Subject: Cordless vacuum lifter for stone slabs, 600 kg

We make lifting gear for paving and landscaping crews and sell it through dealers, about 400 units a year. Crews lay dense natural stone and concrete slabs with whatever hoist is on site, and dragging a hose or generator along slows them down. We want a battery vacuum lifter rated at 600 kg.

It must meet EN 13155, with twice the rated holding force at the lowest permitted vacuum. The smallest slab is 1050 x 400 mm; the widest is 1 m across. Grip should be ready within 15 seconds. If power fails, the slab must stay up for five minutes, with a warning to eye and ear. If the grip fails altogether, the slab still must not fall. Letting go must take two deliberate actions.

Hoists are often low, so keep it under 650 mm high and 65 kg complete. It hangs from a 1 t round sling, which needs a 45 mm opening. One person steers it and may lean on it with 300 N.

It runs on 12 V with 93 W of pumping power. On rough stone, one charge must give two hours of non-stop pumping. It works outdoors in rain and stone dust.

Dealers do the servicing. The gripping face wears and gets damaged, so it must come off without tools, and so must the battery. Other spares should be trade items where possible.

We are a sheet-metal and welding shop. We can pay for two moulds at most, and two people do the assembly. Build cost should stay below €1,800.

# The design

## What the slab asks for

600 kg weighs 5.9 kN. I take 500 mbar below atmosphere as the lowest permitted vacuum. Twice the load then needs 2 x 5.89 kN / 0.05 N/mm² = 0.235 m² of suction area. With a lifter at its 65 kg limit, the sling carries 6.5 kN. Two more cases count: a slab dropping into its backup, and 300 N on the steering handle.

| Choice | Taken | Alternative, and why it loses |
|---|---|---|
| Suction area | One oblong plate | Two 380 mm round cups, all that fit on a 1050 x 400 slab: 0.227 m² |
| Load path | Folded end frames around the equipment | A central post would pierce the battery |
| Plate coupling | One long bar, one locking pin | Bolts need tools; two short pins need two locks |
| Battery | 26 Ah AGM | 18 Ah: 1.7 h at full power; lithium costs more |
| Backup | Chain round the slab | Clamp arms need adjusting to each width |

## Suction area on a small slab

The seal is 950 x 340 with half-round ends; its sponge reaches 954 x 344. The sponge's inner edge encloses 902 x 292, or 0.245 m². At 500 mbar that gives 12.3 kN, 2.08 times the load.

Eight rubber pads stop the slab once the 12 mm sponge is squeezed to 8. They stand 220 mm apart along the plate. At 700 mbar, where the pumps stop, a 6 mm plate taken as a strip between them sees 6 x (0.07 x 220² / 8) / 6² = 71 MPa. It weighs 13 kg. At 10 mm it would weigh 22 kg and use up the mass margin.

## From the eye to the plate

The sling passes through a 50 mm ring in a 6 mm apex plate. Two legs run down from it at 58.5°, and each continues as an end face of the housing, so one folded 3 mm sheet is both structure and wall. Each leg pulls 6.5 / (2 sin 58.5°) = 3.8 kN. Beside the spare chain's opening, 86 x 3 mm of steel remains: 15 MPa.

The end faces are welded to a 4 mm channel under the floor, the keel. A 40 x 20 x 3 tube lies in it and passes through two brackets on the plate. The tube's corners rest in the keel's folds, and the bracket windows have sloping roofs, so load goes into side walls instead of bending flat ones. I estimate 150 MPa there at 600 kg and 300 MPa at twice that, against a 355 MPa yield, still to be tested.

Set down, the housing sinks 2 mm onto two saddles. That frees the bar, which slides out once linchpin and locking pin are drawn. The price is some rocking under an off-centre slab: 2 mm over 34 mm, or 3.4°.

## Getting the air out, and keeping it out

Two bought diaphragm pumps of 46 W and 28 l/min do the work. One is enough for dense stone; the second is switched in for rough stone, and either can fail alone. Compression needs at most about 9.9 cm³ x 0.037 N/mm² / 2π = 0.058 N m on average, against 0.11 rated. Switching the second pump in at nearly 700 mbar needs 0.07 x 1,980 mm² x 2.5 mm = 0.35 N m, against a 0.4 peak.

The plate encloses 2.8 litres and the reservoir 2.1. From atmosphere, with one pump that reaches 0.87 bar, 500 mbar takes 4.9 / 28 x ln(0.87 / 0.37) = 0.15 min, or 9 s.

A vacuum switch stops the pumps at 700 mbar and restarts them at 600; a check valve keeps the vacuum meanwhile. The reservoir also traps water, which a cock lets out. A filter protects the pumps. Release is a hand slide valve: a finger lifts its catch, then the sleeve moves 8 mm, shuts off the reservoir and vents the plate.

Main hoses have a 10 mm bore and pump hoses 6 mm, all with spiral wire so that they don't collapse.

## Power and warning

Each pump takes 3.9 A; with relays, lamp and board the battery gives 8.3 A. Allowing 80 % of 26 Ah at that rate, a charge lasts 2.5 h. Each pump has its own 5 A breaker, so a stalled one leaves the other running. Leads are 2.5 mm² for the supply, 1.5 for the pumps and 0.33 for signals.

Below 500 mbar a lamp flashes, and down to 100 mbar a sounder joins it. The sounder has its own 9 V cell, because a dead main battery is one of the faults it reports.

## If the grip is lost

A 6 x 18 chain, 3 m long, runs round the slab into slots in the apex plate. A 600 kg slab 1050 long and 1000 wide is about 238 thick at 2.4 t/m³, and needs 2 x 630 + 2 x 238 + 1000 = 2.74 m. Each side then carries 3.6 kN at rest, against a working load of 11 kN. Spare chain stows in a box on one slope.

## The steering handle

300 N in the middle, 340 mm out, gives 51 N m at each of two pins. The 18 mm shank sees 89 MPa, and about twice that if the load is at one end. An M12 thread there would pass 500 MPa even with the load in the middle, so the thread starts at a shoulder under the sleeve's roof.

## Pieces for a sheet-metal shop

At 400 a year, flat blanks and single folds need no dedicated tooling. Moulds go only to the seal and the board's hood.

| Pieces | Material | Process | Demand on the shape |
|---|---|---|---|
| End frames, keel | S355, 3 and 4 mm | Laser, fold | Inside radii 6 and 8 |
| Apex plate, suction plate, brackets, saddles | S355, 6 mm | Laser | Flat; bracket tabs locate in slots |
| Shell, cover, door, control panel | S235, 2 mm | Laser; folds where needed | Flanges for stiffness |
| Cover frame, top plate | S235, 6 mm | Laser, tap after welding | Thick enough for M5 threads |
| Reservoir, coupling bar | S235; S355 | Sawn hollow section | Standard sizes |
| Manifold | Aluminium 6061-T6 | Sawn, drilled, tapped | Straight bores |
| Seal | EPDM | Compression moulding | No undercut; separate lip |
| Sponge face, gasket | Closed-cell sponge | Die cutting | Constant thickness |
| Board hood | ABS | Injection moulding | 1° draft |
| Handle tube, sleeves | S355 | Bending; turning | Coped tube ends |

Welded steel is zinc plated. Pumps, valves, gauge, fittings, hoses, chain, lamp, latch and hinge are bought.

## Assembly and service

The reservoir is welded under the top plate and leak tested first. Shell, keel, frames and apex follow, and the housing is plated whole. Deck, valve and lamp slide in from the sides, between the legs; pumps, manifold, filter and hoses go in through the open side. The control panel stays in the housing, so the cover comes off without a lead attached. The battery slides out through a latched door. The air coupler is released through the same door before the plate comes off.

## Check against the brief

- **Holding force, twice:** 2.08 by calculation, not yet shown. If the squeezed sponge creeps inward by 0.0097 m² / 2.14 m = 4.5 mm, the margin is gone; a pull test at 500 mbar has to settle it.
- **EN 13155 strength:** to be tested, also at three times the load, when nothing may let go. That means 3 x 150 = 450 MPa, past yield, so keel folds and bracket windows must be worked out for it first.
- **Slabs:** met; 954 x 344 on the smallest, 2.74 of 3 m chain on the widest.
- **Grip in 15 s:** 9 s calculated; rough stone to be tested.
- **Five minutes without power:** missed on rough stone, and to be tested on tight stone. The bare load needs 240 mbar. Starting from 600, the leak may be at most 4.9 x 0.36 / 5 = 0.35 l/min. A larger reservoir would help, but I keep the size for dense slabs. For rough stone, a standby battery must keep the pumps running; five minutes take 8.3 x 5 / 60 = 0.7 Ah. Two 6 V 4.5 Ah blocks in series, 47 mm thick, fit the 61 mm between reservoir and closed wall. Their mounting, charging and switch-over have to be worked out.
- **Warning if power fails:** not shown for the ear, as the 95 dB sounder sits behind hood and cover and must be tried against site noise; missed for the eye, because the lamp runs on the main battery and goes dark with it. Only the gauge still reads. The standby battery must feed the lamp too, and the switch-over must set off both lamp and sounder.
- **Two-action release:** met, at the slide valve by its catch and at the drain cock by a sprung pin, which must be pulled before the lever turns. With a plain cock, a single quarter turn would let air into the reservoir and so into the plate.
- **Slab must not fall:** missed until the chain is on, and again once it is off for laying, because it can only be passed under a slab already lifted and drawn out before the slab is down; in between, to be tested. After a 45 mm drop I estimate peaks per chain leg of 15 kN in the sling with a slab 600 wide, and up to 19 kN with a wider one; on a stiff hoist, 600 wide already gives 24 kN, and by the same ratio a wider one 24 x 19 / 15 = 30. With 21 mm of steel under their slots, the ears would hold an estimated 26 kN and could break. They have 37 mm and hold 26 x 37 / 21 = 46 kN, against 45 for the chain. That is straight down. A slab 1000 wide also pulls them outward, with 30 x 354 / 630 = 17 kN on a stiff hoist, and the 13 mm of steel outside each slot holds only 26 x 13 / 21 = 16, so they may still break there. To match the chain, which can pull outward with 45 x 354 / 630 = 25 kN, they need 21 x 25.3 / 26 = 20.4, so at least 21 mm. The eye takes both legs, 2 x 30 x 521 / 630 = 50 kN, and is still to be worked out for that. Hook the chain short, and inspect ears and chain after any catch. Two timber bearers, 100 x 100 and 1.1 m long with a 1 m handle each, come with every lifter. Pushed under the slab before anyone reaches below it, they catch it while the chain goes on or off. Over the first and last 100 mm, with neither under it, the slab has no backup; whether that is allowed is a question to the buyer, still unanswered.
- **Height:** met, 584 mm with the sponge free.
- **Mass:** not shown; 57 kg by my piece-by-piece estimate, or 59 with the standby battery, is too near 65 to count before it is weighed. The two bearers, 2 x 0.011 m³ x 500 kg/m³ = 11 kg without their handles, lie on the ground and don't hang from the hoist. With them the set comes to 70 kg, so the buyer must say whether they count.
- **Sling opening:** met, 50 mm.
- **300 N on the handle:** missed until the slope under the pins is worked out, then to be tested. At one end the load would put about 308 MPa in a 15 mm shank, against a 355 MPa yield; the 18 mm shank sees 308 x (15 / 18)³ = 178 MPa. The 20 x 2 tube sees more, 102,000 / 464 = 220 MPa, and its weld to the sleeve has to be worked out too. The same 2 x 51 = 102 N m bends the slope, and the backing there has to be worked out for it.
- **12 V, 93 W; two hours:** met, 2 x 3.9 A x 12 V = 94 W and 2.5 h. Both pumps starting together draw 28.4 A through a 25 A fuse, to be tested.
- **Rain and dust:** to be tested.
- **Plate and battery without tools; two moulds:** met, though renewing the seal on a removed plate takes a spanner.
- **Cost:** not costed; to be done before release, with the hours two people need per lifter. Folded sheet, standard sections, the lead battery and trade air fittings serve it.

The model that follows has no bearers, no standby battery with its switch-over, too little steel outside the ears' slots, and no backing worked out for the handle pins. These and every test, sum and question still open above come before its release.

design.py (build123d, millimetres) builds the pieces and their assembly, and ends with product, the parts list, where each made piece names the folder of its shop programs. Its other words: bodies: what moves as one, the first standing still; joins: how the copies of a body hold; joints: a tree, each at 0 in the pose drawn; stops: copies that meet at the end of a range; loops: pins that close a linkage; cables: drawn only; order: each copy with the way it comes from, and how far; show: about six seconds of the product at work; stands: false if it is held, hung or bolted down; mounted: what a wall, door or bench holds; along: threaded on before the wire is fixed; slings: cloth or cord fast to two bodies; part_of: the larger machine; carries: the load of its use; yearly: how many are made in a year; spec: the ratings, loads, sizes and flows of such a product; turn: leaves its place by turning; drives: what moves each axis; tools: tool points with their payload. Part 1 of 3:

FILE: design.py
"""Battery vacuum lifter for slabs, 600 kg: housing, suction plate, guide handle and safety chain."""

import math

from build123d import *


# X runs along the plate, +Y toward the operator. Heights count from the slab's face.
SEAL_HEIGHT = 250  # above the floor, with the chain's bight just clear
THIN, MEDIUM, THICK = 2, 3, 6  # steel gauges
M4_CLEAR, M5_CLEAR, M6_CLEAR, M8_CLEAR, M10_CLEAR, M4_SINK = 4.5, 5.5, 6.6, 9, 11, 9.2
WELD_GAP, SPRING_WASHER = 0.5, 0.5
PIPE_D, PIPE_PITCH, PIPE_DRILL, PIPE_GRIP, PIPE_BORE = 13.16, 1.337, 11.8, 8, 8  # G1/4 to ISO 228
SOCKET_D, SOCKET_EDGE, LONG_SOCKET, SHORT_SOCKET, PORT_HOLE = 18, 0.5, 22, 12, 14
FITTING_AF, FITTING_HEX, ELBOW_REACH = 17, 6, 13

# Suction plate
SEAL_LENGTH, SEAL_WIDTH, SEAL_TOP = 950, 340, 26
SEAL_WALL, SEAL_FLANGE, SEAL_LIP, SEAL_SKIRT = 10, 30, 24, 3
SPONGE_TOP, SPONGE_WIDTH, SPONGE_BULGE = 8, 26, 2
FOAM_T = 12  # free; the pads stop the slab when the sponge is squeezed by a third
SEAL_GRIP = 1  # flange and lip are each this tight on the plate
PLATE_Z = 12
PLATE_TOP = PLATE_Z + THICK
PAD_D, PAD_PITCH = 40, (220, 120)
BRACKET_X, BRACKET_WIDTH, BRACKET_TOP = 211, 84, 65
BRACKET_TAB, TAB_PLAY = (40, 5), 0.2
CLIP_X, CLIP_Y, CLIP_WIDTH, CLIP_TAIL, CLIP_LEG = 226, 120, 25, 14, 20
PORT_X, PORT_Y = 150, 98

# Housing
HALF_LENGTH, HALF_WIDTH, BOTTOM, SHOULDER, WALL_TOP, SLOPE = 210, 125, 69, 193, 379, 58.5
FLOOR = BOTTOM + THIN
FRAME_BEND_R = 6  # inside, for 3 mm S355
SLOT_FOOT, MID_SLOT_TOP, SIDE_SLOT_TOP = 380, 480, 500
MID_SLOT_WIDTH, SIDE_SLOT_WIDTH, SIDE_SLOT_Y = 88, 36, 87
NOTCH_Z, NOTCH_R = 503, 42
WINDOW_X, WINDOW_Z, WINDOW_SIZE = 80, 132, (61, 71)
SWITCH_X, SWITCH_Z, SWITCH_HOLE = 42, 254, 38
WEEP_HOLES = [(55, 190), (-51, 87)]
GRIP_Z, GRIP_PITCH, GRIP_LENGTH, GRIP_REACH = 159, 150, 194, 46
CHARGE_Y, CHARGE_Z = 76, 115
EYE_Z, EYE_BORE, EYE_WIRE = 530, 50, 10
APEX_BOTTOM, APEX_HALF, APEX_CROWN_R, APEX_BELLY_R = 497, 163, 50, 45
APEX_ROOF = [(APEX_HALF, 531), (133, 536), (44, 562)]
EAR_BOTTOM, EAR_ROOT = 474, (130, 115)  # each ear hangs below the plate, deep enough to match the chain straight down
CHAIN_Y, CHAIN_SLOT, CHAIN_Z = 146, 7.5, 521
BOX_WIDTH, BOX_FOOT, BOX_FRONT, BOX_BACK, BOX_LEAN = 168, 257, 81, 112, 8.5
BOX_SLOT_AT, BOX_SLOT_FOOT, BOX_DRAIN = 17, 66, 14
BOX_MOUTH, CORNER_RELIEF = (262, 359), 5  # the heights between which the slope is open behind the box
POCKET_X, POCKET_FOOT = 99, 258.4

# Guide handle
PIN_X, PIN_D, PIN_M = 195, 18, 12
PIN_SHOULDER, PIN_TOP, BACKING_SIZE = 279, 296, (60, 40)
SLEEVE_D, SLEEVE_FOOT, SLEEVE_LENGTH, SLEEVE_EDGE = 24, 251, 32, 0.4
SLEEVE_PLAY, SLEEVE_VENT, VENT_HEIGHT = 0.5, 5, 17
TUBE_D, TUBE_WALL, TUBE_BEND_R = 20, 2, 60
HANDLE_ROOT, HANDLE_HALF, HANDLE_OUT, HANDLE_TOP = 265, 283, 340, 431

# Quick-change coupling
BAR_SECTION, BAR_WALL, BAR_CORNER, BAR_Z, BAR_PLAY = (40, 20), 3, 6, 46.5, 1
BAR_END, BAR_OVERRUN, BAR_BEVEL = BRACKET_X + THICK, 3.5, 2
BAR_TOP = BAR_Z + BAR_SECTION[1] / 2
ROOF_RAMP, ROOF_PLAY, SEAT_DROP = 25, 0.3, 2  # set down, the housing sinks by SEAT_DROP onto the saddles and frees the bar
BAR_HEADROOM = 1.5  # under the end frames' tabs
KEEL_T, KEEL_BEND_R = 4, 8
KEEL_HALF = BAR_SECTION[0] / 2 + BAR_PLAY + KEEL_T
FOLD_RISE = math.sqrt((KEEL_BEND_R - BAR_CORNER) ** 2 - (KEEL_BEND_R - BAR_CORNER - BAR_PLAY) ** 2)  # the bar's corners lie in the keel's folds
KEEL_BOTTOM = BAR_Z - BAR_SECTION[1] / 2 + BAR_CORNER + FOLD_RISE - KEEL_BEND_R - KEEL_T
SADDLE_SPAN, SADDLE_PLAY, SADDLE_LEAD = (-34, 50), 1, 4  # wider toward the handle
PULL_LENGTH, PULL_WIDTH, PULL_HOLE, PULL_Z = 92, 60, 22, BAR_TOP + 5
LUG_Z, LUG_WIDTH, TETHER_X = 72, 28, -240
LOCK_X, LOCK_D, LOCK_HOLES, LOCK_LENGTH, LOCK_HEAD, LOCK_TAPER = -266, 10, (10.5, 12), 32, (15, 18), (6, 5)  # holes in lug and pull
LINCH_D, LINCH_HOLE, LINCH_AT, TETHER_HOLE, TETHER_AT = 4.5, 4.7, 21.5, 3, 13
LUG_TOP = LUG_Z + THICK
LINCH_Z = LUG_TOP - LINCH_AT

# Reservoir and deck
TANK_SECTION, TANK_CORNER, TANK_Y, TANK_FOOT = (150, 100), 6, -12, 215
TANK_TOP = WALL_TOP - THICK
TANK_NEAR, TANK_FAR = TANK_Y - TANK_SECTION[1] / 2, TANK_Y + TANK_SECTION[1] / 2
TANK_MOUTH = (132, 82)
GASKET_GAP = 1.3  # 2 mm of closed-cell sponge, squeezed by a third
DECK_Z = WALL_TOP + GASKET_GAP
DECK_TOP = DECK_Z + MEDIUM
DECK_HALF = 89
DECK_SCREWS = [(sx * x, sy * y) for x, y in ((81, 27), (81, 87), (44, 78)) for sx in (-1, 1) for sy in (-1, 1)]
LAMP_Y, LAMP_D, LAMP_BASE, LAMP_LENS = 60, 76, 32, 23
LENS_THREAD, LENS_GRIP = 68, 6
VALVE_IN_Y, VALVE_OUT_Y = -99, -17
VALVE_Z = DECK_TOP + LONG_SOCKET + ELBOW_REACH
VALVE_LENGTH = VALVE_OUT_Y - VALVE_IN_Y - 2 * ELBOW_REACH
VALVE_HEX, VALVE_CORE_D, VALVE_SLEEVE_D, VALVE_STROKE, VALVE_COLLAR = 9, 16, 29, 8, (21, 2)
SLEEVE_Y = VALVE_IN_Y + ELBOW_REACH + VALVE_HEX
CATCH_PIVOT, CATCH_WIDTH, CATCH_PIN, CATCH_LIFT = (-12.5, 26), 6, 2.5, 14  # on the sleeve
DRAIN_X, DRAIN_Z, COCK_Z = 60, 225, 130
DRAIN_Y = TANK_NEAR - SHORT_SOCKET - ELBOW_REACH
COCK_HALF = 14
COCK_PIN_X, COCK_PIN_D, COCK_PIN_PULL = 15, 4, 4  # locks the cock's lever
OUTLET_Y, OUTLET_Z, CHECK_LENGTH = -36, 280, 28
CHECK_X = -TANK_SECTION[0] / 2 - SHORT_SOCKET - ELBOW_REACH
TAIL_Y = OUTLET_Y + ELBOW_REACH + CHECK_LENGTH
BOWL_D, BOWL_SEAT, BOWL_THREAD, BOWL_LENGTH, CARTRIDGE_SEAT, SPIGOT_D = 42, 16, 7, 56, 19, 11  # the filter
FILTER_HALF, FILTER_OUTLET, FILTER_Z, FILTER_PITCH = 23, 20, 222, 30
FILTER_X, FILTER_Y = CHECK_X - ELBOW_REACH - FILTER_HALF, HALF_WIDTH - THICK - FILTER_HALF
SUCTION_Y = FILTER_Y - FILTER_OUTLET - ELBOW_REACH
MOUNT_SIZE, MOUNT_PITCH = (60, 16), 44
MANIFOLD_SIZE, MANIFOLD_FOOT, BORE_Y, BORE_Z, HOSE_NECK = (146, 25, 40), 308, 54, 319, 14
GAUGE_Z, GAUGE_D, SENSOR_X, MANIFOLD_SCREW_Z, PORT_DEPTH = 327, 63, 53, 341, 9
SWITCH_D, SWITCH_LENGTH = 36, 46
MANIFOLD_FACE = TANK_FAR + THICK + MANIFOLD_SIZE[1]
FEED_DROP, FEED_PLAY = 35, 0.4
MAIN_HOSE, PUMP_HOSE = (10, 15, 3), (6, 11, 2)  # bore, outside, and teeth on its tails

# Pumps and battery
PUMP_X, SHAFT_Z, THROW, HEAD_SIZE, HEAD_PITCH = 140, 125, 2.5, 78, 62
PUMP_Y = SUCTION_Y - ELBOW_REACH - HEAD_SIZE / 2
HEAD_FOOT, HEAD_TOP, HEAD_PORT = 35, 69, 58  # above the shaft
DIAPHRAGM_FLEX, DIAPHRAGM_T, ROD_DISC, HEAD_GAP = (20, 30), 1.5, 38, 0.5  # 9.9 cm3 swept over 1.5 dead: 0.87 bar, 30 l/min
BUFFER_D, BUFFER_HEIGHT, MOTOR_D, MOTOR_LENGTH = 20, 15, 63, 95
PUMP_FEET = [(x, y) for x in (-24, 24) for y in (-85, 23)]
BATTERY_SIZE, BATTERY_Y, TERMINAL_X, TERMINAL_Y = (166, 175, 125), 15.5, 68, 88  # 12 V 26 Ah block, M5 terminals
BATTERY_Z = FLOOR + THIN
BATTERY_TOP = BATTERY_Z + BATTERY_SIZE[2]
TRAY_HEIGHT, TRAY_PLAY, TRAY_END, BATTERY_TRAVEL = 22, 2, 112, 210
HOLD_DOWN_PITCH, DOOR_PAD_X = (90, 54), 40
PLUG_X, PLUG_Y, PLUG_SIZE, PLUG_SCREWS = -130, 80, (32, 24, 16), [(-10, -19), (10, -19)]
STRAP_Z, STRAP_SECTION, STRAP_LOOP, FUSE_SIZE, FUSE_X = 182, (1.5, 20), (90, 18.5), (36, 14, 12), 10
CELL_SIZE, CELL_STUD = (17.5, 48.5, 26.5), 2.1  # 6LR61 to IEC 60086
HOLDER_X, HOLDER_Y, HOLDER_SIZE, HOLDER_BASE, HOLDER_PITCH = 108, 85, (22, 56, 20), 7, 30
CLIP_WINDOW, CLIP_BASE, SIDE_CLIPS, SIDE_CLIP_Z, BAR_CLIPS = (10, 8), 2, (-35, 20), 226, (-68, 68)  # cable clips

# Operator's side
FRAME_BAND, CROSSBAR = 18, (217, 232)
BAR_CLIP_Z = sum(CROSSBAR) / 2
COVER_Y = HALF_WIDTH + THIN
DOOR_LEFT, DOOR_RIGHT, DOOR_TOP, DOOR_GAP, DOOR_FOOT, DOOR_FLANGE = -176, 168, 223, 1, 66.5, 12
HINGE_Z, HINGE_LENGTH, LEAF_WIDTH, LEAF_T, KNUCKLE_R, RIVET_OFF, RIVET_PITCH = 146, 120, 19, 1.5, 3, 12, 45
HINGE_X, HINGE_Y = DOOR_RIGHT - DOOR_GAP / 2, COVER_Y + KNUCKLE_R
LATCH_X, LATCH_Z = -154, 125
PANEL_Z, PANEL_HEIGHT, PANEL_CROWN, PANEL_WING = 264, 58, 83, 142
POST_D, POST_LENGTH, POST_THREAD, POST_PITCH = 12, 30, 10, (80, 36)
PANEL_Y, WING_Y = TANK_FAR + POST_LENGTH, HALF_WIDTH - 2 * THIN
TOGGLE_X, TOGGLE_Z, BREAKER_X, BREAKER_Z, BUSH_HOLE, NUT_HOLE = 99, 272, 126, 252, 12.4, 24
TOGGLE_BODY, BREAKER_BODY, SPADE_LENGTH, SPADE_PITCH = (15, 28, 18), (14, 28, 24), 7, 20
BOARD_SIZE, BOARD_CORNER, BOARD_T, BOARD_HOLES, STANDOFF = (124, 50), 2, 1.6, (114, 40), 10
BOARD_Y = PANEL_Y + STANDOFF
LED_X, LED_RISE, LED_PITCH = (-50, -42, -34, -26), 20, 2.54  # on the board, X runs to the operator's right
SOUNDER_AT, SOUNDER_SIZE, SOUNDER_PITCH = (17, 12), (23, 10), 15
HORN_BORE, HORN_GAP, SOUND_HOLE, SOUND_PITCH = (12, 18), 1, 4, 6.5
HEADER_DROP, SUPPLY_X, PUMP_PLUG_X, SIGNAL_X = 17, 17, (44, -10), -40
POWER_PLUG, POWER_PITCH, POWER_DRILL = (15.6, 8.2, 24), 7.2, 4.5  # XT60, mated
PUMP_PLUG, PUMP_PITCH, PUMP_DRILL = (10.2, 5.2, 20), 5, 1.8  # XT30, mated
SIGNAL_PLUG, SIGNAL_PITCH, SIGNAL_COLUMNS = (24.6, 7.4, 17.5), 3, 7  # Micro-Fit 3.0 with two rows, mated
HOOD_SIZE, HOOD_WALL, HOOD_EAR, HOOD_STUD_X, HOOD_DRAFT, HOOD_MOUTH = (132, 58, 53), 2, 3, 73, 1, 112

# Safety chain to EN 818-2, and what the lifter hangs from and holds
CHAIN_WIRE, CHAIN_PITCH, CHAIN_INSIDE = 6, 18, 7.8
SLAB_SIZE, SEAL_TRAVEL = (1200, 600, 100), 8
STRAND_D, KNOT_Z, KNOT_TOP, SLING_HEAD_Z, HOIST_TRAVEL = 16, 590, 606, 930, 300

UP, DOWN, RIGHT, LEFT, BACK, FRONT = (0, 0, 1), (0, 0, -1), (1, 0, 0), (-1, 0, 0), (0, 1, 0), (0, -1, 0)
ON = (Align.CENTER, Align.CENTER, Align.MIN)
UNDER = (Align.CENTER, Align.CENTER, Align.MAX)
SIN, COS, TAN = (f(math.radians(SLOPE)) for f in (math.sin, math.cos, math.tan))


def point(x, y, z):
    return [x, y, z + SEAL_HEIGHT]


def at(x, y, z, way=UP, side=None):
    """A place on the lifter: the piece's Z points along way, its X along side."""
    return Location(Plane(point(x, y, z), x_dir=side or (BACK if abs(way[0]) > 0.5 else RIGHT), z_dir=way))


def slope_x(z, inset=0):
    """Half the housing's length at height z, inset from the outer face of the slopes."""
    return HALF_LENGTH - (z - SHOULDER) / TAN - inset / SIN


def up_slope(z):
    return (z - SHOULDER) / SIN


def shoulder_z(inset):
    return SHOULDER - inset * math.tan(math.radians(90 - SLOPE) / 2)


def side_outline(inset, low=BOTTOM, high=WALL_TOP):
    """The housing seen from the side, with heights above its bottom."""
    knee = shoulder_z(inset)
    half = [(HALF_LENGTH - inset, low), (HALF_LENGTH - inset, knee)] if low < knee else [(slope_x(low, inset), low)]
    half.append((slope_x(high, inset), high))
    return [(x, z - BOTTOM) for x, z in half] + [(-x, z - BOTTOM) for x, z in reversed(half)]


def hexagon(af, z0, z1, chamfered=False):
    """A hexagon from z0 to z1, for the part that is being built."""
    with BuildPart(mode=Mode.PRIVATE) as part:
        with BuildSketch(Plane.XY.offset(z0)):
            RegularPolygon(af / 2, 6, major_radius=False)
        extrude(amount=z1 - z0)
        if chamfered:
            with BuildSketch(Plane.XZ):
                Polygon((0, z0), (0.6 * af, z0), (0.6 * af, z1 - 0.07 * af), (0.48 * af, z1), (0, z1), align=None)
            revolve(mode=Mode.INTERSECT)
    return part.part


def rod(d, z0, z1, on=Plane.XY):
    """A cylinder from z0 to z1 along the normal of a plane."""
    return Solid.make_cylinder(d / 2, z1 - z0, on.offset(z0))


COVER_SCREWS = [(s * x, z) for s in (-1, 1) for x, z in ((HALF_LENGTH - 12, 85), (HALF_LENGTH - 12, 180), (slope_x(290, 12), 290), (60, 369))]
BOARD_SCREWS = [(sx * BOARD_HOLES[0] / 2, sz * BOARD_HOLES[1] / 2) for sx in (-1, 1) for sz in (-1, 1)] + [(2, -BOARD_HOLES[1] / 2)]  # the fifth lies between the plugs
POSTS = [(sx * POST_PITCH[0] / 2, sz * POST_PITCH[1] / 2) for sx in (-1, 1) for sz in (-1, 1)]
FILTER_SCREWS = [FILTER_X + s * FILTER_PITCH / 2 for s in (-1, 1)]
PANEL_PARTS = [(s * x, z) for x, z in ((TOGGLE_X, TOGGLE_Z), (BREAKER_X, BREAKER_Z)) for s in (-1, 1)]
FLOOR_SCREWS = [(PLUG_X + x, PLUG_Y + y) for x, y in PLUG_SCREWS] + [(HOLDER_X, HOLDER_Y + s * HOLDER_PITCH / 2) for s in (-1, 1)]
RIVET_Z = [HINGE_Z + k * RIVET_PITCH for k in (-1, 0, 1)]


# ---------------------------------------------------------------- suction plate

def make_suction_plate():
    with BuildPart() as part:
        with BuildSketch():
            SlotOverall(SEAL_LENGTH - 2 * SEAL_WALL, SEAL_WIDTH - 2 * SEAL_WALL)
            with Locations((PORT_X, PORT_Y)):
                Circle(PORT_HOLE / 2, mode=Mode.SUBTRACT)
            with GridLocations(2 * BRACKET_X + THICK, 0, 2, 1):  # for the brackets' tabs, welded shut from below
                Rectangle(THICK + TAB_PLAY, BRACKET_TAB[0] + TAB_PLAY, mode=Mode.SUBTRACT)
        extrude(amount=THICK)
    return part.part


def seal_ring(outer, inner, z0, z1):
    """A band that follows the seal, between two distances from its outside."""
    with BuildPart(mode=Mode.PRIVATE) as part:
        with BuildSketch(Plane.XY.offset(z0)):
            SlotOverall(SEAL_LENGTH - 2 * outer, SEAL_WIDTH - 2 * outer)
            SlotOverall(SEAL_LENGTH - 2 * inner, SEAL_WIDTH - 2 * inner, mode=Mode.SUBTRACT)
        extrude(amount=z1 - z0)
    return part.part


def make_seal():
    """An endless ring round the plate's rim. With its lip and sponge face glued on it is the spare part, which is stretched over the plate and held by the clips."""
    with BuildPart() as part:
        add(seal_ring(0, SEAL_FLANGE, SPONGE_TOP, SEAL_TOP))
        chamfer(part.edges().group_by(Axis.Z)[-1], 1.5)
        add(seal_ring(SEAL_WALL, 2 * SEAL_FLANGE, 0, PLATE_TOP - SEAL_GRIP), mode=Mode.SUBTRACT)
        add(seal_ring(SEAL_SKIRT, 2 * SEAL_FLANGE, 0, PLATE_Z + SEAL_GRIP), mode=Mode.SUBTRACT)  # the rebate for the lip
    return part.part


def make_seal_lip():
    """Backs the sponge and seals on the plate's underside; no joint crosses it."""
    with BuildPart() as part:
        add(seal_ring(SEAL_SKIRT, SEAL_LIP, SPONGE_TOP, PLATE_Z + SEAL_GRIP))  # a ring of its own, so that the seal's mould has no undercut
    return part.part


def make_sponge_face():
    with BuildPart() as part:
        add(seal_ring(-SPONGE_BULGE, SPONGE_WIDTH - SPONGE_BULGE, SPONGE_TOP - FOAM_T, SPONGE_TOP))
    return part.part


def make_rubber_pad():
    with BuildPart() as part:
        Cylinder(PAD_D / 2, PLATE_Z, align=ON)
    return part.part


def make_door_pad():
    """A cushion, not a seal: the shut door presses it 2 deep against the battery."""
    with BuildPart() as part:
        Cylinder(PAD_D / 2, FOAM_T, align=ON)
    return part.part


def make_bracket():
    """Its tab stands in a slot of the plate. The window's roof slopes onto the bar's corners, so that the side walls take the load."""
    sin, cos = (f(math.radians(ROOF_RAMP)) for f in (math.sin, math.cos))
    flat, side = (size / 2 - BAR_CORNER for size in BAR_SECTION)
    wall = BAR_CORNER + BAR_PLAY
    half = [(flat + wall, -side - wall - SEAT_DROP), (flat + wall, side + (BAR_CORNER - wall * sin) / cos),
            (flat + (BAR_CORNER - (BAR_CORNER + ROOF_PLAY) * cos) / sin, side + BAR_CORNER + ROOF_PLAY)]
    with BuildPart() as part:
        with BuildSketch() as sketch:
            Rectangle(BRACKET_WIDTH, BRACKET_TOP - PLATE_TOP, align=(Align.CENTER, Align.MIN))
            fillet(sketch.vertices().group_by(Axis.Y)[-1], 2)
            Rectangle(*BRACKET_TAB, align=(Align.CENTER, Align.MAX))
            with BuildSketch(mode=Mode.PRIVATE) as window:  # takes a tube 40 x 20 to EN 10219
                Polygon(*half, *[(-y, z) for y, z in reversed(half)], align=None)
                fillet(window.vertices(), 3)
            with Locations((0, BAR_Z - PLATE_TOP)):
                add(window.sketch, mode=Mode.SUBTRACT)
        extrude(amount=THICK)
    return part.part


def make_saddle():
    """The housing stands on its two horns, and the notch between them lines the keel up with the bracket's window."""
    top, foot, notch = BOTTOM - SEAT_DROP - PLATE_TOP, KEEL_BOTTOM - 2 * SEAT_DROP - PLATE_TOP, KEEL_HALF + SADDLE_PLAY
    half = [(notch, foot), (notch, top - SADDLE_LEAD), (notch + SADDLE_LEAD, top)]
    with BuildPart() as part:
        with BuildSketch() as sketch:
            Polygon((SADDLE_SPAN[0], top), (SADDLE_SPAN[0], 0), (SADDLE_SPAN[1], 0), (SADDLE_SPAN[1], top), *reversed(half), *[(-y, z) for y, z in half], align=None)
            fillet(sketch.vertices().group_by(Axis.Y)[1], KEEL_BEND_R)
        extrude(amount=THICK)
    return part.part


def angle_profile(run, drop, t):
    """A leg along X with a flange hanging from its end, inside radius t; the origin is the inside corner."""
    with BuildSketch(mode=Mode.PRIVATE) as sketch:
        Polygon((-run, 0), (0, 0), (0, t - drop), (t, t - drop), (t, t), (-run, t), align=None)
        fillet(sketch.vertices().sort_by_distance((0, 0, 0))[0], t)
        fillet(sketch.vertices().sort_by_distance((t, t, 0))[0], 2 * t)
    return sketch.sketch


def make_clip():
    reach = SEAL_WIDTH / 2 - CLIP_Y
    with BuildPart() as part:
        with BuildSketch(Plane.XZ):
            with Locations((reach, 0)):
                add(angle_profile(reach + CLIP_TAIL, CLIP_LEG, MEDIUM))
        extrude(amount=CLIP_WIDTH / 2, both=True)
        Hole(M10_CLEAR / 2)
    return part.part


def socket(length):
    """A weld socket, tapped G1/4 right through."""
    with BuildPart() as part:
        Cylinder(SOCKET_D / 2, length, align=ON)
        chamfer(part.edges().sort_by(Axis.Z)[-1], SOCKET_EDGE)
        Hole(PIPE_D / 2)
    return part.part


def make_long_socket():
    return socket(LONG_SOCKET)


def make_short_socket():
    return socket(SHORT_SOCKET)


# ---------------------------------------------------------------- housing

def end_frame(chain_box):
    """End face, slope and slotted leg in one piece; the tab under it sits in the keel."""
    tab = BOTTOM - BAR_TOP - BAR_HEADROOM
    knee = SHOULDER - BOTTOM
    length = (HALF_LENGTH - THICK / 2 - MEDIUM * SIN) / COS
    tip = (-length * COS, knee + length * SIN)
    inner_knee = (-MEDIUM, shoulder_z(MEDIUM) - BOTTOM)
    slope = Plane((0, 0, knee), x_dir=BACK, z_dir=(SIN, 0, COS))
    with BuildPart() as part:
        with BuildSketch(Plane.XZ) as profile:
            Polygon((0, -tab), (0, knee), tip, (tip[0] - MEDIUM * SIN, tip[1] - MEDIUM * COS), inner_knee, (-MEDIUM, -tab), align=None)
            fillet(profile.vertices().sort_by_distance((*inner_knee, 0))[0], FRAME_BEND_R)
            fillet(profile.vertices().sort_by_distance((0, knee, 0))[0], FRAME_BEND_R + MEDIUM)
        extrude(amount=HALF_WIDTH, both=True)
        with BuildSketch(slope):
            for y, width, top in ((0, MID_SLOT_WIDTH, MID_SLOT_TOP), (-SIDE_SLOT_Y, SIDE_SLOT_WIDTH, SIDE_SLOT_TOP), (SIDE_SLOT_Y, SIDE_SLOT_WIDTH, SIDE_SLOT_TOP)):
                with BuildSketch(mode=Mode.PRIVATE) as slot:
                    with Locations((y, up_slope(SLOT_FOOT))):
                        Rectangle(width, (top - SLOT_FOOT) / SIN, align=(Align.CENTER, Align.MIN))
                    fillet(slot.vertices().group_by(Axis.Y)[-1], 8)
                    fillet(slot.vertices().group_by(Axis.Y)[0], 3)
                add(slot.sketch)
            with Locations((0, up_slope(NOTCH_Z) + NOTCH_R)):
                Circle(NOTCH_R)
            if chain_box:
                with Locations((0, up_slope(BOX_MOUTH[0]))):
                    RectangleRounded(BOX_WIDTH - 2 * THIN, (BOX_MOUTH[1] - BOX_MOUTH[0]) / SIN, 5, align=(Align.CENTER, Align.MIN))
        extrude(amount=-MEDIUM, mode=Mode.SUBTRACT)
        with BuildSketch(Plane.YZ):
            with Locations((0, -tab / 2)):
                Rectangle(2 * HALF_WIDTH, tab)
                Rectangle(2 * (KEEL_HALF - KEEL_T - WELD_GAP), tab, mode=Mode.SUBTRACT)
            with Locations((-GRIP_PITCH / 2, GRIP_Z - BOTTOM), (GRIP_PITCH / 2, GRIP_Z - BOTTOM)):
                Circle(M8_CLEAR / 2)
            with Locations((CHARGE_Y, CHARGE_Z - BOTTOM)):
                Circle(16.5 / 2)  # for an M16 panel fitting
            if chain_box:
                with Locations((HALF_WIDTH, 0)):
                    Circle(CORNER_RELIEF)
        extrude(amount=-MEDIUM, mode=Mode.SUBTRACT)
    return part.part


def make_end_frame():
    return end_frame(chain_box=False)


def make_box_frame():
    return end_frame(chain_box=True)


def make_shell():
    """The closed side wall and the floor."""
    with BuildPart() as part:
        with BuildSketch(Plane((0, THIN - HALF_WIDTH, THIN), x_dir=FRONT, z_dir=RIGHT)):
            add(angle_profile(2 * HALF_WIDTH - THICK - THIN, WALL_TOP - BOTTOM, THIN))
        extrude(amount=HALF_LENGTH, both=True)
        with BuildSketch(Plane.XZ) as outline:
            Polygon(*side_outline(MEDIUM), align=None)
            fillet(outline.vertices().group_by(Axis.Y)[1], FRAME_BEND_R)
        extrude(amount=HALF_WIDTH, both=True, mode=Mode.INTERSECT)
        with BuildSketch(Plane.XZ.offset(HALF_WIDTH)):
            with Locations((WINDOW_X, WINDOW_Z - BOTTOM)):
                RectangleRounded(*WINDOW_SIZE, 5)
            with Locations((SWITCH_X, SWITCH_Z - BOTTOM)):
                Circle(SWITCH_HOLE / 2)
            with Locations([(x, z - BOTTOM) for x, z in WEEP_HOLES]):
                Circle(2.5)
        extrude(amount=-THIN, mode=Mode.SUBTRACT)
        with BuildSketch():
            with Locations([(s * PUMP_X + x, PUMP_Y + y) for s in (-1, 1) for x, y in PUMP_FEET]):
                Circle(M6_CLEAR / 2)
            with Locations(FLOOR_SCREWS):
                Circle(M4_CLEAR / 2)
            with Locations((PORT_X, PORT_Y)):
                Circle(15)  # for the quick coupler
            with Locations((DRAIN_X, DRAIN_Y)):
                Circle(11)  # under the drain cock
        extrude(amount=THIN, mode=Mode.SUBTRACT)
    return part.part


def make_cover_frame():
    inset = MEDIUM + FRAME_BAND
    with BuildPart() as part:
        with BuildSketch() as sketch:
            Polygon(*side_outline(MEDIUM), align=None)
            fillet(sketch.vertices().group_by(Axis.Y)[1], FRAME_BEND_R)
            for low, high in ((BOTTOM - FRAME_BAND, CROSSBAR[0]), (CROSSBAR[1], WALL_TOP - FRAME_BAND)):
                with BuildSketch(mode=Mode.PRIVATE) as opening:
                    Polygon(*side_outline(inset, low, high), align=None)
                    fillet(opening.vertices(), 5)
                add(opening.sketch, mode=Mode.SUBTRACT)
        extrude(amount=THICK)
        with Locations([(x, z - BOTTOM) for x, z in COVER_SCREWS]):
            Hole(5 / 2)  # M5
        with Locations([Plane((x, BAR_CLIP_Z - BOTTOM, 0), z_dir=DOWN) for x in FILTER_SCREWS]):
            CounterSinkHole(M4_CLEAR / 2, M4_SINK / 2, counter_sink_angle=90)
    return part.part


def deck_openings():
    """What the top plate and its gasket leave open: the reservoir and the lamp's nut."""
    with BuildSketch(mode=Mode.PRIVATE) as sketch:
        with Locations((0, TANK_Y)):
            RectangleRounded(*TANK_MOUTH, 8)
        with Locations((0, LAMP_Y)):
            Circle(15)
    return sketch.sketch


def make_top_plate():
    with BuildPart() as part:
        with BuildSketch():
            with Locations((0, THIN - HALF_WIDTH)):
                Rectangle(2 * slope_x(WALL_TOP, MEDIUM), 2 * HALF_WIDTH - THIN - THICK, align=(Align.CENTER, Align.MIN))
            add(deck_openings(), mode=Mode.SUBTRACT)
            with Locations((0, VALVE_IN_Y)):  # holds the feed elbow's hexagon while the feed socket is tightened from above
                RegularPolygon((FITTING_AF + FEED_PLAY) / 2, 6, major_radius=False, mode=Mode.SUBTRACT)
        extrude(amount=THICK)
        with Locations(DECK_SCREWS):
            Hole(5 / 2)  # M5
    return part.part


def make_gasket():
    """Closed-cell EPDM sponge, soft enough to follow the deck between its screws."""
    with BuildPart() as part:
        with BuildSketch():
            RectangleRounded(2 * DECK_HALF, 2 * HALF_WIDTH - 2, 2)
            add(deck_openings(), mode=Mode.SUBTRACT)
            with Locations(DECK_SCREWS):
                Circle(3, mode=Mode.SUBTRACT)
            with Locations((0, VALVE_IN_Y)):
                Circle(12, mode=Mode.SUBTRACT)
        extrude(amount=THIN)
    return part.part


def make_deck():
    with BuildPart() as part:
        with BuildSketch():
            RectangleRounded(2 * DECK_HALF, 2 * HALF_WIDTH, 2)
        extrude(amount=MEDIUM)
        with Locations(DECK_SCREWS):
            Hole(M5_CLEAR / 2)
        with Locations((0, VALVE_IN_Y), (0, VALVE_OUT_Y)):
            Hole(PORT_HOLE / 2)
        with Locations((0, LAMP_Y)):
            Hole(12.5 / 2)  # for the lamp's M12 stem
    return part.part


def make_apex_plate():
    """Carries the eye; each ear has a slot that takes one chain link on edge."""
    half = [(y, z - EYE_Z) for y, z in [(EAR_ROOT[1], APEX_BOTTOM), (EAR_ROOT[0], EAR_BOTTOM), (APEX_HALF, EAR_BOTTOM), *APEX_ROOF]]
    slot_foot = CHAIN_Z - CHAIN_INSIDE / 2 - CHAIN_WIRE - EYE_Z
    with BuildPart() as part:
        with BuildSketch() as sketch:
            Polygon(*half, *[(-y, z) for y, z in reversed(half)], align=None)
            fillet([v for v in sketch.vertices() if abs(v.X) > APEX_HALF - 1], 9)
            with BuildSketch(mode=Mode.PRIVATE) as crown:
                Circle(APEX_CROWN_R)
                split(bisect_by=Plane.ZX)
            add(crown.sketch)
            Circle(APEX_BELLY_R)
            with Locations((0, 0.1 - WELD_GAP)):  # the ring bears on the crown and has its play below
                Circle(EYE_BORE / 2 + EYE_WIRE + WELD_GAP, mode=Mode.SUBTRACT)
            with Locations((-CHAIN_Y, slot_foot + 20), (CHAIN_Y, slot_foot + 20)):
                SlotOverall(40, CHAIN_SLOT, rotation=90, mode=Mode.SUBTRACT)
        extrude(amount=THICK)
    return part.part


def make_chain_box():
    """A front wall with two cheeks that meet the slope. Z rises along the front wall, -X points into the box."""
    depth = lambda z: THIN + z * math.tan(math.radians(90 - SLOPE - BOX_LEAN))
    with BuildPart() as part:
        with BuildSketch():
            RectangleRounded(2 * BOX_BACK, BOX_WIDTH, 2 * THIN, align=(Align.MAX, Align.CENTER))
            offset(amount=-THIN, mode=Mode.SUBTRACT)
        extrude(amount=BOX_BACK)
        with BuildSketch(Plane.XZ):
            Polygon((0, 0), (0, BOX_FRONT), (-2 * THIN, BOX_FRONT), (-depth(BOX_BACK), BOX_BACK), (-depth(BOX_DRAIN), BOX_DRAIN), (-2 * THIN, BOX_DRAIN), (-2 * THIN, 0), align=None)
            with Locations((-BOX_SLOT_AT, BOX_SLOT_FOOT + 25)):
                SlotOverall(50, CHAIN_SLOT, rotation=90, mode=Mode.SUBTRACT)
        extrude(amount=BOX_WIDTH, both=True, mode=Mode.INTERSECT)
        with Locations((0, -BOX_WIDTH / 2, 0), (0, BOX_WIDTH / 2, 0)):  # the corners stay open to drain
            Box(BOX_DRAIN, 4 * THIN, 2 * BOX_DRAIN, mode=Mode.SUBTRACT)
    return part.part


def make_chain_pocket():
    """Deepens the chain box behind the slope, to 0.9 l in all: a back wall, two cheeks and a floor, with the seams welded shut."""
    reach = lambda z: slope_x(POCKET_FOOT + z, MEDIUM) - POCKET_X
    rise = lambda x: (reach(0) - x) * TAN
    relief = 3 * THIN
    with BuildPart() as part:
        with BuildSketch():
            RectangleRounded(2 * BOX_BACK, BOX_WIDTH, 2 * THIN, align=(Align.MIN, Align.CENTER))
            offset(amount=-THIN, mode=Mode.SUBTRACT)
        extrude(amount=BOX_BACK)
        with BuildSketch(Plane.XZ):
            Polygon((0, relief), (relief, relief), (relief, 0), (reach(0), 0), (2 * THIN, rise(2 * THIN)), (0, rise(2 * THIN)), align=None)
        extrude(amount=BOX_WIDTH, both=True, mode=Mode.INTERSECT)
        with BuildSketch(Plane((THIN, 0, THIN), x_dir=LEFT, z_dir=FRONT)):
            add(angle_profile(reach(THIN) - THIN, rise(THIN), THIN))
        extrude(amount=BOX_WIDTH / 2 - relief, both=True)
        with Locations((relief, 0, 0)):
            Box(reach(THIN) - relief, BOX_WIDTH - 2 * THIN - 2 * WELD_GAP, THIN, align=(Align.MIN, Align.CENTER, Align.MIN))
    return part.part


def channel(width, height, t, inside_r):
    """The section of a channel that stands on its back."""
    with BuildSketch(mode=Mode.PRIVATE) as sketch:
        RectangleRounded(width, 2 * height, inside_r + t, align=(Align.CENTER, Align.MIN))
        offset(amount=-t, mode=Mode.SUBTRACT)
        Rectangle(width, height, align=(Align.CENTER, Align.MIN), mode=Mode.INTERSECT)
    return sketch.sketch


def make_keel():
    """The bar's corners lie in its two folds, clear of the floor between them."""
    with BuildPart() as part:
        with BuildSketch(Plane.YZ):
            add(channel(2 * KEEL_HALF, BOTTOM - KEEL_BOTTOM, KEEL_T, KEEL_BEND_R))
        extrude(amount=HALF_LENGTH, both=True)
    return part.part


def make_battery_tray():
    """Guides the battery in; the tab at its head stops it."""
    width = BATTERY_SIZE[0] + 2 * (TRAY_PLAY + THIN)
    head = BATTERY_Y - BATTERY_SIZE[1] / 2
    with BuildPart() as part:
        with BuildSketch(Plane.XZ.offset(-TRAY_END)):
            add(channel(width, TRAY_HEIGHT, THIN, THIN))
        extrude(amount=TRAY_END - head - 3 * THIN)
        with BuildSketch(Plane((0, head, THIN), x_dir=FRONT, z_dir=RIGHT)):
            add(angle_profile(4 * THIN, TRAY_HEIGHT, THIN))
        extrude(amount=width / 2 - 20, both=True)
    return part.part


def make_reservoir():
    """A length of hollow section 150 x 100 x 3 to EN 10219."""
    with BuildPart() as part:
        with BuildSketch():
            RectangleRounded(*TANK_SECTION, TANK_CORNER)
            offset(amount=-MEDIUM, mode=Mode.SUBTRACT)
        extrude(amount=TANK_TOP - TANK_FOOT)
        with Locations([Plane((x, y - TANK_Y, z - TANK_FOOT), z_dir=way) for (x, y, z), way in TANK_PORTS]):
            Hole(PORT_HOLE / 2, 2 * MEDIUM)
    return part.part


TANK_PORTS = [((SWITCH_X, TANK_NEAR, SWITCH_Z), FRONT), ((DRAIN_X, TANK_NEAR, DRAIN_Z), FRONT), ((-TANK_SECTION[0] / 2, OUTLET_Y, OUTLET_Z), LEFT)]


def make_reservoir_bottom():
    with BuildPart() as part:
        with BuildSketch():
            RectangleRounded(*TANK_SECTION, TANK_CORNER)
        extrude(amount=MEDIUM)
    return part.part


def make_mounting_pad():
    with BuildPart() as part:
        with BuildSketch():
            RectangleRounded(*MOUNT_SIZE, 3)
        extrude(amount=THICK)
        with GridLocations(MOUNT_PITCH, 0, 2, 1):
            Hole(5 / 2)  # M5
    return part.part


MANIFOLD_PORTS = [((s * MANIFOLD_SIZE[0] / 2, 0, 0), (s, 0, 0)) for s in (-1, 1)] + [((x, MANIFOLD_FACE - BORE_Y, GAUGE_Z - BORE_Z), BACK) for x in (-SENSOR_X, 0, SENSOR_X)]


def make_manifold():
    """The plate's line runs through it; the gauge and both switches stand above that bore and drain into it. The origin is the bore's middle."""
    with BuildPart() as part:
        with Locations((0, MANIFOLD_FACE - BORE_Y, MANIFOLD_FOOT - BORE_Z)):
            Box(*MANIFOLD_SIZE, align=(Align.CENTER, Align.MAX, Align.MIN))
        for mouth, way in MANIFOLD_PORTS:
            with Locations(Plane(mouth, z_dir=way)):
                Hole(PIPE_D / 2, PORT_DEPTH)
                Hole(PIPE_DRILL / 2, Vector(mouth).dot(Vector(way)))
        with Locations(Plane((0, 0, MANIFOLD_SCREW_Z - BORE_Z), x_dir=RIGHT, z_dir=BACK)):
            with GridLocations(MOUNT_PITCH, 0, 2, 1):
                Hole(M5_CLEAR / 2)
    return part.part


def sound_holes(x, y):
    return [(x, y)] + [(x + SOUND_PITCH * math.cos(k * math.pi / 3), y + SOUND_PITCH * math.sin(k * math.pi / 3)) for k in range(6)]


def make_cover():
    """No lead hangs on it: the switches, the gauge and the LEDs only look through."""
    with BuildPart() as part:
        with BuildSketch() as sketch:
            Polygon(*side_outline(0.5), align=None)
            fillet(sketch.vertices(), 4)
            with Locations((DOOR_LEFT, DOOR_TOP - BOTTOM)):
                RectangleRounded(DOOR_RIGHT - DOOR_LEFT, DOOR_TOP, 4, align=(Align.MIN, Align.MAX), mode=Mode.SUBTRACT)
            with Locations((-(LED_X[0] + LED_X[-1]) / 2, PANEL_Z + LED_RISE - BOTTOM)):
                SlotCenterToCenter(LED_X[-1] - LED_X[0], 9, mode=Mode.SUBTRACT)
        extrude(amount=THIN)
        for d, places in COVER_HOLES.items():
            with Locations([(x, z - BOTTOM) for x, z in places]):
                Hole(d / 2)
    return part.part


COVER_HOLES = {
    M5_CLEAR: COVER_SCREWS,
    GAUGE_D + 3: [(0, GAUGE_Z)],
    NUT_HOLE: PANEL_PARTS,
    4.1: [(HINGE_X + RIVET_OFF, z) for z in RIVET_Z],
    SOUND_HOLE: sound_holes(-SOUNDER_AT[0], PANEL_Z + SOUNDER_AT[1]),
}


def make_door():
    """Opens on the battery, its plug, the filter, the coupler and the alarm's cell; a flange under the floor stiffens it."""
    width = DOOR_RIGHT - DOOR_LEFT - 2 * DOOR_GAP
    with BuildPart() as part:
        with BuildSketch(Plane((DOOR_LEFT + DOOR_GAP, DOOR_FOOT - BOTTOM, THIN), x_dir=FRONT, z_dir=RIGHT)):
            add(angle_profile(DOOR_TOP - DOOR_GAP - DOOR_FOOT, DOOR_FLANGE, THIN))
        extrude(amount=width)
        fillet(part.edges().filter_by(Axis.Z).group_by(Axis.Y)[-1], 3)
        with Locations([(HINGE_X - RIVET_OFF, z - BOTTOM) for z in RIVET_Z]):
            Hole(4.1 / 2)
        with Locations((LATCH_X, LATCH_Z - BOTTOM)):
            Hole(16.3 / 2)  # for the M16 latch
    return part.part


def make_panel_post():
    with BuildPart() as part:
        Cylinder(POST_D / 2, POST_LENGTH, align=ON)
        with Locations((0, 0, POST_LENGTH)):
            Hole(5 / 2, POST_THREAD)  # M5
    return part.part


def make_control_panel():
    """A hat section that stays in the housing: the board stands in its crown, the switches and breakers in its wings. Z points to the operator."""
    web, depth = PANEL_CROWN + THIN, WING_Y - PANEL_Y
    half = [(web, 0), (web, depth), (PANEL_WING, depth), (PANEL_WING, depth + THIN), (PANEL_CROWN, depth + THIN), (PANEL_CROWN, THIN)]
    with BuildPart() as part:
        with BuildSketch(Plane.XZ) as profile:
            Polygon(*half, *[(-x, z) for x, z in reversed(half)], align=None)
            for (x, z), radius in zip((half[0], half[1], half[4], half[5]), (2 * THIN, THIN, 2 * THIN, THIN)):
                fillet([profile.vertices().sort_by_distance((s * x, z, 0))[0] for s in (-1, 1)], radius)
        extrude(amount=PANEL_HEIGHT / 2, both=True)
        with BuildSketch():
            with Locations((0, BOTTOM - PANEL_Z)):
                Polygon(*side_outline(MEDIUM + FRAME_BAND + THIN), align=None)
        extrude(amount=2 * depth, mode=Mode.INTERSECT)
        with Locations([(x, z - PANEL_Z) for x, z in PANEL_PARTS]):
            Hole(BUSH_HOLE / 2)
        with Locations(POSTS):
            Hole(M5_CLEAR / 2)
        with Locations(BOARD_SCREWS):
            Hole(4.2 / 2)  # clinch standoffs M3
        with GridLocations(2 * HOOD_STUD_X, 0, 2, 1):
            Hole(4 / 2)  # clinch studs M4
    return part.part


def make_board():
    """Parts lie on +Z, toward the operator; Y points up."""
    with BuildPart() as part:
        with BuildSketch():
            RectangleRounded(*BOARD_SIZE, BOARD_CORNER)
        extrude(amount=BOARD_T)
        with Locations(BOARD_SCREWS):
            Hole(3.2 / 2)
        for places, pitch, drill in (([SUPPLY_X], POWER_PITCH, POWER_DRILL), (PUMP_PLUG_X, PUMP_PITCH, PUMP_DRILL)):
            with Locations([(x, -HEADER_DROP) for x in places]):
                with GridLocations(pitch, 0, 2, 1):
                    Hole(drill / 2)
    return part.part


def horn(wall):
    """The cone that leads the sounder's tone out through the hood's roof."""
    foot = STANDOFF - THIN + BOARD_T + SOUNDER_SIZE[1] + HORN_GAP
    return Solid.make_cone(*(d / 2 + wall for d in HORN_BORE), HOOD_SIZE[2] - foot, Plane((*SOUNDER_AT, foot)))


def hood_hollow():
    length, width, height = HOOD_SIZE
    with BuildPart(mode=Mode.PRIVATE) as part:
        with BuildSketch():
            RectangleRounded(length - 2 * HOOD_WALL, width - 2 * HOOD_WALL, 2)
            with Locations((0, -width / 2)):
                RectangleRounded(HOOD_MOUTH, 6 * HOOD_WALL, 2)
        extrude(amount=height - HOOD_WALL, taper=HOOD_DRAFT)
        add(horn(HOOD_WALL), mode=Mode.SUBTRACT)
        fillet(part.edges().group_by(Axis.Z)[-1], 0.8)
    return part.part


def make_board_hood():
    """Keeps splashes off the board. It goes on after the plugs, whose leads leave by its open underside."""
    length, width, height = HOOD_SIZE
    with BuildPart() as part:
        with BuildSketch():
            RectangleRounded(length, width, 4)
        extrude(amount=height, taper=HOOD_DRAFT)
        fillet(part.edges().group_by(Axis.Z)[-1], 2.5)
        with BuildSketch():
            SlotOverall(2 * HOOD_STUD_X + 14, 14)
        extrude(amount=HOOD_EAR)
        fillet(part.edges(Select.NEW).filter_by_position(Axis.Z, 0.1, HOOD_EAR + 0.1), 1)
        add([hood_hollow(), horn(0)], mode=Mode.SUBTRACT)
        with GridLocations(2 * HOOD_STUD_X, 0, 2, 1):
            Hole(M4_CLEAR / 2)
        with Locations([(x, LED_RISE) for x in LED_X]):
            Hole(5.5 / 2)
    return part.part


# ---------------------------------------------------------------- coupling and handle

def make_coupling_bar():
    """Its bevelled nose finds the far window and stands out beyond it."""
    nose = BAR_END + BAR_OVERRUN
    with BuildPart() as part:
        with BuildSketch(Plane.YZ.offset(-BAR_END)):
            RectangleRounded(*BAR_SECTION, BAR_CORNER)
            offset(amount=-BAR_WALL, mode=Mode.SUBTRACT)
        extrude(amount=BAR_END + nose)
        for plane, size in zip((Plane.XY, Plane.XZ), BAR_SECTION):
            with BuildSketch(plane):
                with Locations((nose, -size / 2), (nose, size / 2)):
                    RegularPolygon(BAR_BEVEL, 4)
            extrude(amount=BAR_SECTION[0], both=True, mode=Mode.SUBTRACT)
    return part.part


def make_bar_pull():
    """Closes the bar's end, stops it at the bracket, and takes the locking pin and a finger."""
    with BuildPart() as part:
        with BuildSketch(Plane.XZ):
            add(angle_profile(PULL_LENGTH, BAR_SECTION[1] + 12, MEDIUM))
        extrude(amount=PULL_WIDTH / 2, both=True)
        fillet(part.edges().filter_by(Axis.Z).group_by(Axis.X)[0], PULL_WIDTH / 2 - 2)
        with Locations((PULL_HOLE / 2 + 8 - PULL_LENGTH, 0)):
            Hole(PULL_HOLE / 2)
        with Locations((LOCK_X + BAR_END + MEDIUM, 0)):
            Hole(LOCK_HOLES[1] / 2)
    return part.part


def make_lock_lug():
    """Stands out over the bar's pull, so that the locking pin is seen and drawn from above, clear of the grip."""
    with BuildPart() as part:
        with BuildSketch():
            Circle(LUG_WIDTH / 2)
            Rectangle(-HALF_LENGTH - LOCK_X, LUG_WIDTH, align=(Align.MIN, Align.CENTER))
        extrude(amount=THICK)
        Hole(LOCK_HOLES[0] / 2)
        with Locations((TETHER_X - LOCK_X, 0)):
            Hole(THICK / 2)
    return part.part

def make_locking_pin():
    """It hangs by its knob and carries none of the load."""
    tip, taper = LOCK_TAPER
    with BuildPart() as part:
        Cylinder(LOCK_HEAD[0] / 2, LOCK_HEAD[1], align=ON)
        chamfer(part.edges().sort_by(Axis.Z)[-1], 0.5)
        Cylinder(LOCK_D / 2, LOCK_LENGTH - taper, align=UNDER)
        with Locations((0, 0, -LOCK_LENGTH)):
            Cone(tip / 2, LOCK_D / 2, taper, align=ON)
        for d, z in ((LINCH_HOLE, -LINCH_AT), (TETHER_HOLE, TETHER_AT)):
            with Locations(Plane((0, 0, z), z_dir=BACK)):
                Hole(d / 2)
    return part.part


PIN_FOOT = SHOULDER + (HALF_LENGTH - PIN_X) * TAN


def make_handle_pin():
    """Its mitred foot stands on the slope; the full shank takes the handle's bending, and the top is threaded M12."""
    with BuildPart() as part:
        add(rod(PIN_D, -PIN_D, PIN_SHOULDER - PIN_FOOT))
        add(rod(PIN_M, PIN_SHOULDER - PIN_FOOT, PIN_TOP - PIN_FOOT))
        chamfer(part.edges().sort_by(Axis.Z)[-1], 1)
        split(bisect_by=Plane((0, 0, 0), z_dir=(SIN, 0, COS)))
    return part.part


def make_pin_backing():
    """Stiffens the slope under a handle pin."""
    with BuildPart() as part:
        with BuildSketch():
            RectangleRounded(*BACKING_SIZE, 5)
        extrude(amount=THICK)
    return part.part


def make_handle_sleeve():
    """The ring nut clamps its roof on the pin's shoulder; the cross hole lets the plating bath out of the tube."""
    with BuildPart() as part:
        Cylinder(SLEEVE_D / 2, SLEEVE_LENGTH, align=ON)
        chamfer(part.edges().filter_by(GeomType.CIRCLE), SLEEVE_EDGE)
        with Locations(Plane((0, 0, 0), z_dir=DOWN)):
            CounterBoreHole((PIN_M + SLEEVE_PLAY) / 2, (PIN_D + SLEEVE_PLAY) / 2, PIN_SHOULDER - SLEEVE_FOOT)
        add(rod(SLEEVE_VENT, 0, SLEEVE_D, Plane((0, 0, VENT_HEIGHT), z_dir=BACK)), mode=Mode.SUBTRACT)
    return part.part


def handle_corners():
    """Root and corner of the right arm, above the sleeves' foot. The tube ends just short of the sleeve's axis."""
    root, corner = Vector(PIN_X, 0, HANDLE_ROOT - SLEEVE_FOOT), Vector(HANDLE_HALF, HANDLE_OUT, HANDLE_TOP - SLEEVE_FOOT)
    return root + (corner - root).normalized() * 2, corner


def make_handle_tube():
    root, corner = handle_corners()
    with BuildPart() as part:
        with BuildLine() as line:
            FilletPolyline(root, corner, (-corner.X, corner.Y, corner.Z), (-root.X, root.Y, root.Z), radius=TUBE_BEND_R)
        with BuildSketch(Plane(root, z_dir=corner - root)):
            Circle(TUBE_D / 2)
            Circle(TUBE_D / 2 - TUBE_WALL, mode=Mode.SUBTRACT)
        sweep(path=line.wire())
        with Locations((-PIN_X, 0), (PIN_X, 0)):  # coped to the sleeves
            Cylinder(SLEEVE_D / 2, 4 * SLEEVE_LENGTH, mode=Mode.SUBTRACT)
    return part.part


# ---------------------------------------------------------------- bought: rigging and hardware

def make_eye_ring():
    with BuildPart() as part:
        Torus((EYE_BORE + EYE_WIRE) / 2, EYE_WIRE / 2)
    return part.part


def make_ring_nut():
    """DIN 582 M12."""
    with BuildPart() as part:
        Cone(14, 12, 12.5, align=ON)
        with Locations((0, 0, 27)):
            Torus(21, 6, rotation=(90, 0, 0))
        add(rod(12, 0, 16), mode=Mode.SUBTRACT)
    return part.part


def make_grip():
    """A bridge handle with two M8 inserts in its feet."""
    outer = [(GRIP_LENGTH / 2, 0), (GRIP_LENGTH / 2 - 22, GRIP_REACH)]
    inner = [(52, 0), (44, GRIP_REACH - 18)]
    with BuildPart() as part:
        with BuildSketch(Plane.XZ) as bow:
            half = inner[::-1] + outer
            Polygon(*half, *[(-x, z) for x, z in reversed(half)], align=None)
            fillet(bow.vertices().group_by(Axis.Y)[1], 8)
            fillet(bow.vertices().group_by(Axis.Y)[-1], 22)
        extrude(amount=17, both=True)
        with BuildSketch(Plane.YZ):
            Polygon((-17, 0), (17, 0), (13, GRIP_REACH), (-13, GRIP_REACH), align=None)
        extrude(amount=GRIP_LENGTH, both=True, mode=Mode.INTERSECT)
        fillet([e for e in part.edges() if abs(e.center().Y) > 10 and e.center().Z > 0.1], 4)
        for x in (-GRIP_PITCH / 2, GRIP_PITCH / 2):
            add(rod(8, 0, 15, Plane((x, 0, 0))), mode=Mode.SUBTRACT)
    return part.part


def chain_link():
    with BuildPart(mode=Mode.PRIVATE) as part:
        with BuildSketch(Plane.XZ, mode=Mode.PRIVATE) as centre:
            SlotCenterToCenter(CHAIN_PITCH - CHAIN_INSIDE, CHAIN_INSIDE + CHAIN_WIRE, rotation=90)
        path = centre.sketch.wire()
        with BuildSketch(Plane(path @ 0, z_dir=path % 0)):
            Circle(CHAIN_WIRE / 2)
        sweep(path=path)
    return part.part


def links_along(path, twist=0, square_to=RIGHT):
    """An odd number of links, so that both end links lie flat against the apex plate. Without square_to, each link takes its turn from the last."""
    count = 2 * round((path.length / CHAIN_PITCH - 1) / 2) + 1
    places, across = [], None
    for k in range(count):
        a, b = path @ (k / count), path @ ((k + 1) / count)
        way = (b - a).normalized()
        across = way.cross(Vector(square_to or RIGHT)) if square_to or not k else across - way * across.dot(way)
        turn = 90 * k + twist * min(1, k / 4, (count - 1 - k) / 4)
        places.append(Location(Plane((a + b) / 2, x_dir=across, z_dir=way)) * Rot(0, 0, turn))
    return places


def make_safety_chain():
    """From one ear round the slab to the other, and the spare length down the slope into the box."""
    edge, under, bight = SLAB_SIZE[1] / 2 + 11, -SLAB_SIZE[2] - SEAL_TRAVEL - 4, 8.8 - SEAL_HEIGHT
    seat = lambda sx, sy: [(sx * 8.7, sy * CHAIN_Y, CHAIN_Z - 2), (sx * 24, sy * CHAIN_Y, CHAIN_Z - 17)]
    on_slope = lambda y, z: (slope_x(z, -11), y, z)
    coil = [(152, -68, 308), (113, -68, 303), (113, 68, 298), (153, 68, 294), (153, -68, 279), (113, -68, 273), (113, 68, 272), (153, 68, 271), (153, 30, 271)]  # in the pocket
    with BuildLine(mode=Mode.PRIVATE) as loop:
        FilletPolyline(*seat(1, -1), (28, -156, 470), (131, -edge, 0), (146, -edge, under), (119, -232, -162), (102, -130, -215), (82, -40, bight),
                       (65, 40, bight), (45, 130, -215), (20, 232, -162), (-10, edge, under), (-10, edge, 0), (-24, 158, 470), *seat(-1, 1)[::-1], radius=20)
    with BuildLine(mode=Mode.PRIVATE) as spare:
        FilletPolyline(*seat(1, 1), on_slope(128, 488), on_slope(118, 452), on_slope(108, 413), on_slope(88, 380), on_slope(54, 346), on_slope(38, 322), *coil, radius=18)
    end_link = Edge.make_line((-6.5, -CHAIN_Y, CHAIN_Z - 3), (-6.5, -CHAIN_Y, CHAIN_Z - 3 - CHAIN_PITCH))
    places = [Location(Plane((0, s * CHAIN_Y, CHAIN_Z), x_dir=UP, z_dir=RIGHT)) for s in (-1, 1)]
    places += links_along(loop.wire(), -55) + links_along(spare.wire(), square_to=None) + links_along(end_link)
    link = chain_link()
    return Compound([place * link for place in places])


LINCH_RING_R = 16


def make_linchpin():
    """DIN 11023; its ring is hinged in the head."""
    with BuildPart() as part:
        add([rod(LINCH_D, -12, LINCH_RING_R - 5), rod(8, LINCH_RING_R - 5, LINCH_RING_R + 5)])
        chamfer(part.edges().sort_by(Axis.Z)[0], 0.8)
        with Locations(Plane((0, 0, LINCH_RING_R), z_dir=BACK)):
            Hole(1.7)
    return part.part


def make_linchpin_ring():
    """It snaps down over the end of the locking pin."""
    with BuildPart() as part:
        Torus(LINCH_RING_R, 1, rotation=(0, 90, 0))
    return part.part


def hinge_leaf(side):
    """One leaf of the door's hinge about Z; the knuckles of the two alternate."""
    knuckle = HINGE_LENGTH / 5
    with BuildPart() as part:
        with Locations((side * (KNUCKLE_R + 0.2), -KNUCKLE_R, 0)):
            Box(LEAF_WIDTH - KNUCKLE_R, LEAF_T, HINGE_LENGTH, align=(Align.MIN if side > 0 else Align.MAX, Align.MIN, Align.CENTER))
        with Locations([(0, 0, k * knuckle) for k in ((-2, 0, 2) if side > 0 else (-1, 1))]):
            Cylinder(KNUCKLE_R, knuckle - 0.2 * (side < 0))
            with Locations((side * KNUCKLE_R, LEAF_T / 2 - KNUCKLE_R, 0)):
                Box(2 * KNUCKLE_R - 1, LEAF_T, knuckle - 0.2 * (side < 0))
        Cylinder(1.5 + 0.05 * (side < 0), HINGE_LENGTH, mode=Mode.ADD if side > 0 else Mode.SUBTRACT)
        with Locations([Plane((side * RIVET_OFF, 0, z - HINGE_Z), z_dir=BACK) for z in RIVET_Z]):
            Hole(4.1 / 2)
    return part.part


def make_fixed_leaf():
    return hinge_leaf(1)


def make_door_leaf():
    return hinge_leaf(-1)


def make_latch_housing():
    with BuildPart() as part:
        Cone(11, 9.5, 3, align=ON)
        add(rod(16, -12, 0))
        Hole(4.05)
    return part.part


def make_latch_wing():
    with BuildPart() as part:
        add(rod(8, -12.1, 3.1))
        add(rod(17, 3.1, 9))
        with BuildSketch(Plane.XZ):
            with Locations((0, 15)):
                RectangleRounded(40, 16, 6)
        extrude(amount=3, both=True)
        with Locations((0, 0, -12.1)):
            Box(5.6, 5.6, 3, align=UNDER)
        add(rod(4, -15.1, -5), mode=Mode.SUBTRACT)
    return part.part


def make_latch_cam():
    """Its nose turns behind the cover."""
    with BuildPart() as part:
        with BuildSketch(Plane.XZ):
            Polygon((8, -15.1), (8, -12.1), (-15, -12.1), (-19, -2), (-32, -2), (-32, -5), (-21, -5), (-17, -15.1), align=None)
        extrude(amount=8, both=True)
        Box(5.65, 5.65, 40, mode=Mode.SUBTRACT)
    return part.part


# ---------------------------------------------------------------- bought: air fittings, G1/4 unless said

def barb_length(hose):
    return 7 + 5 * hose[2]
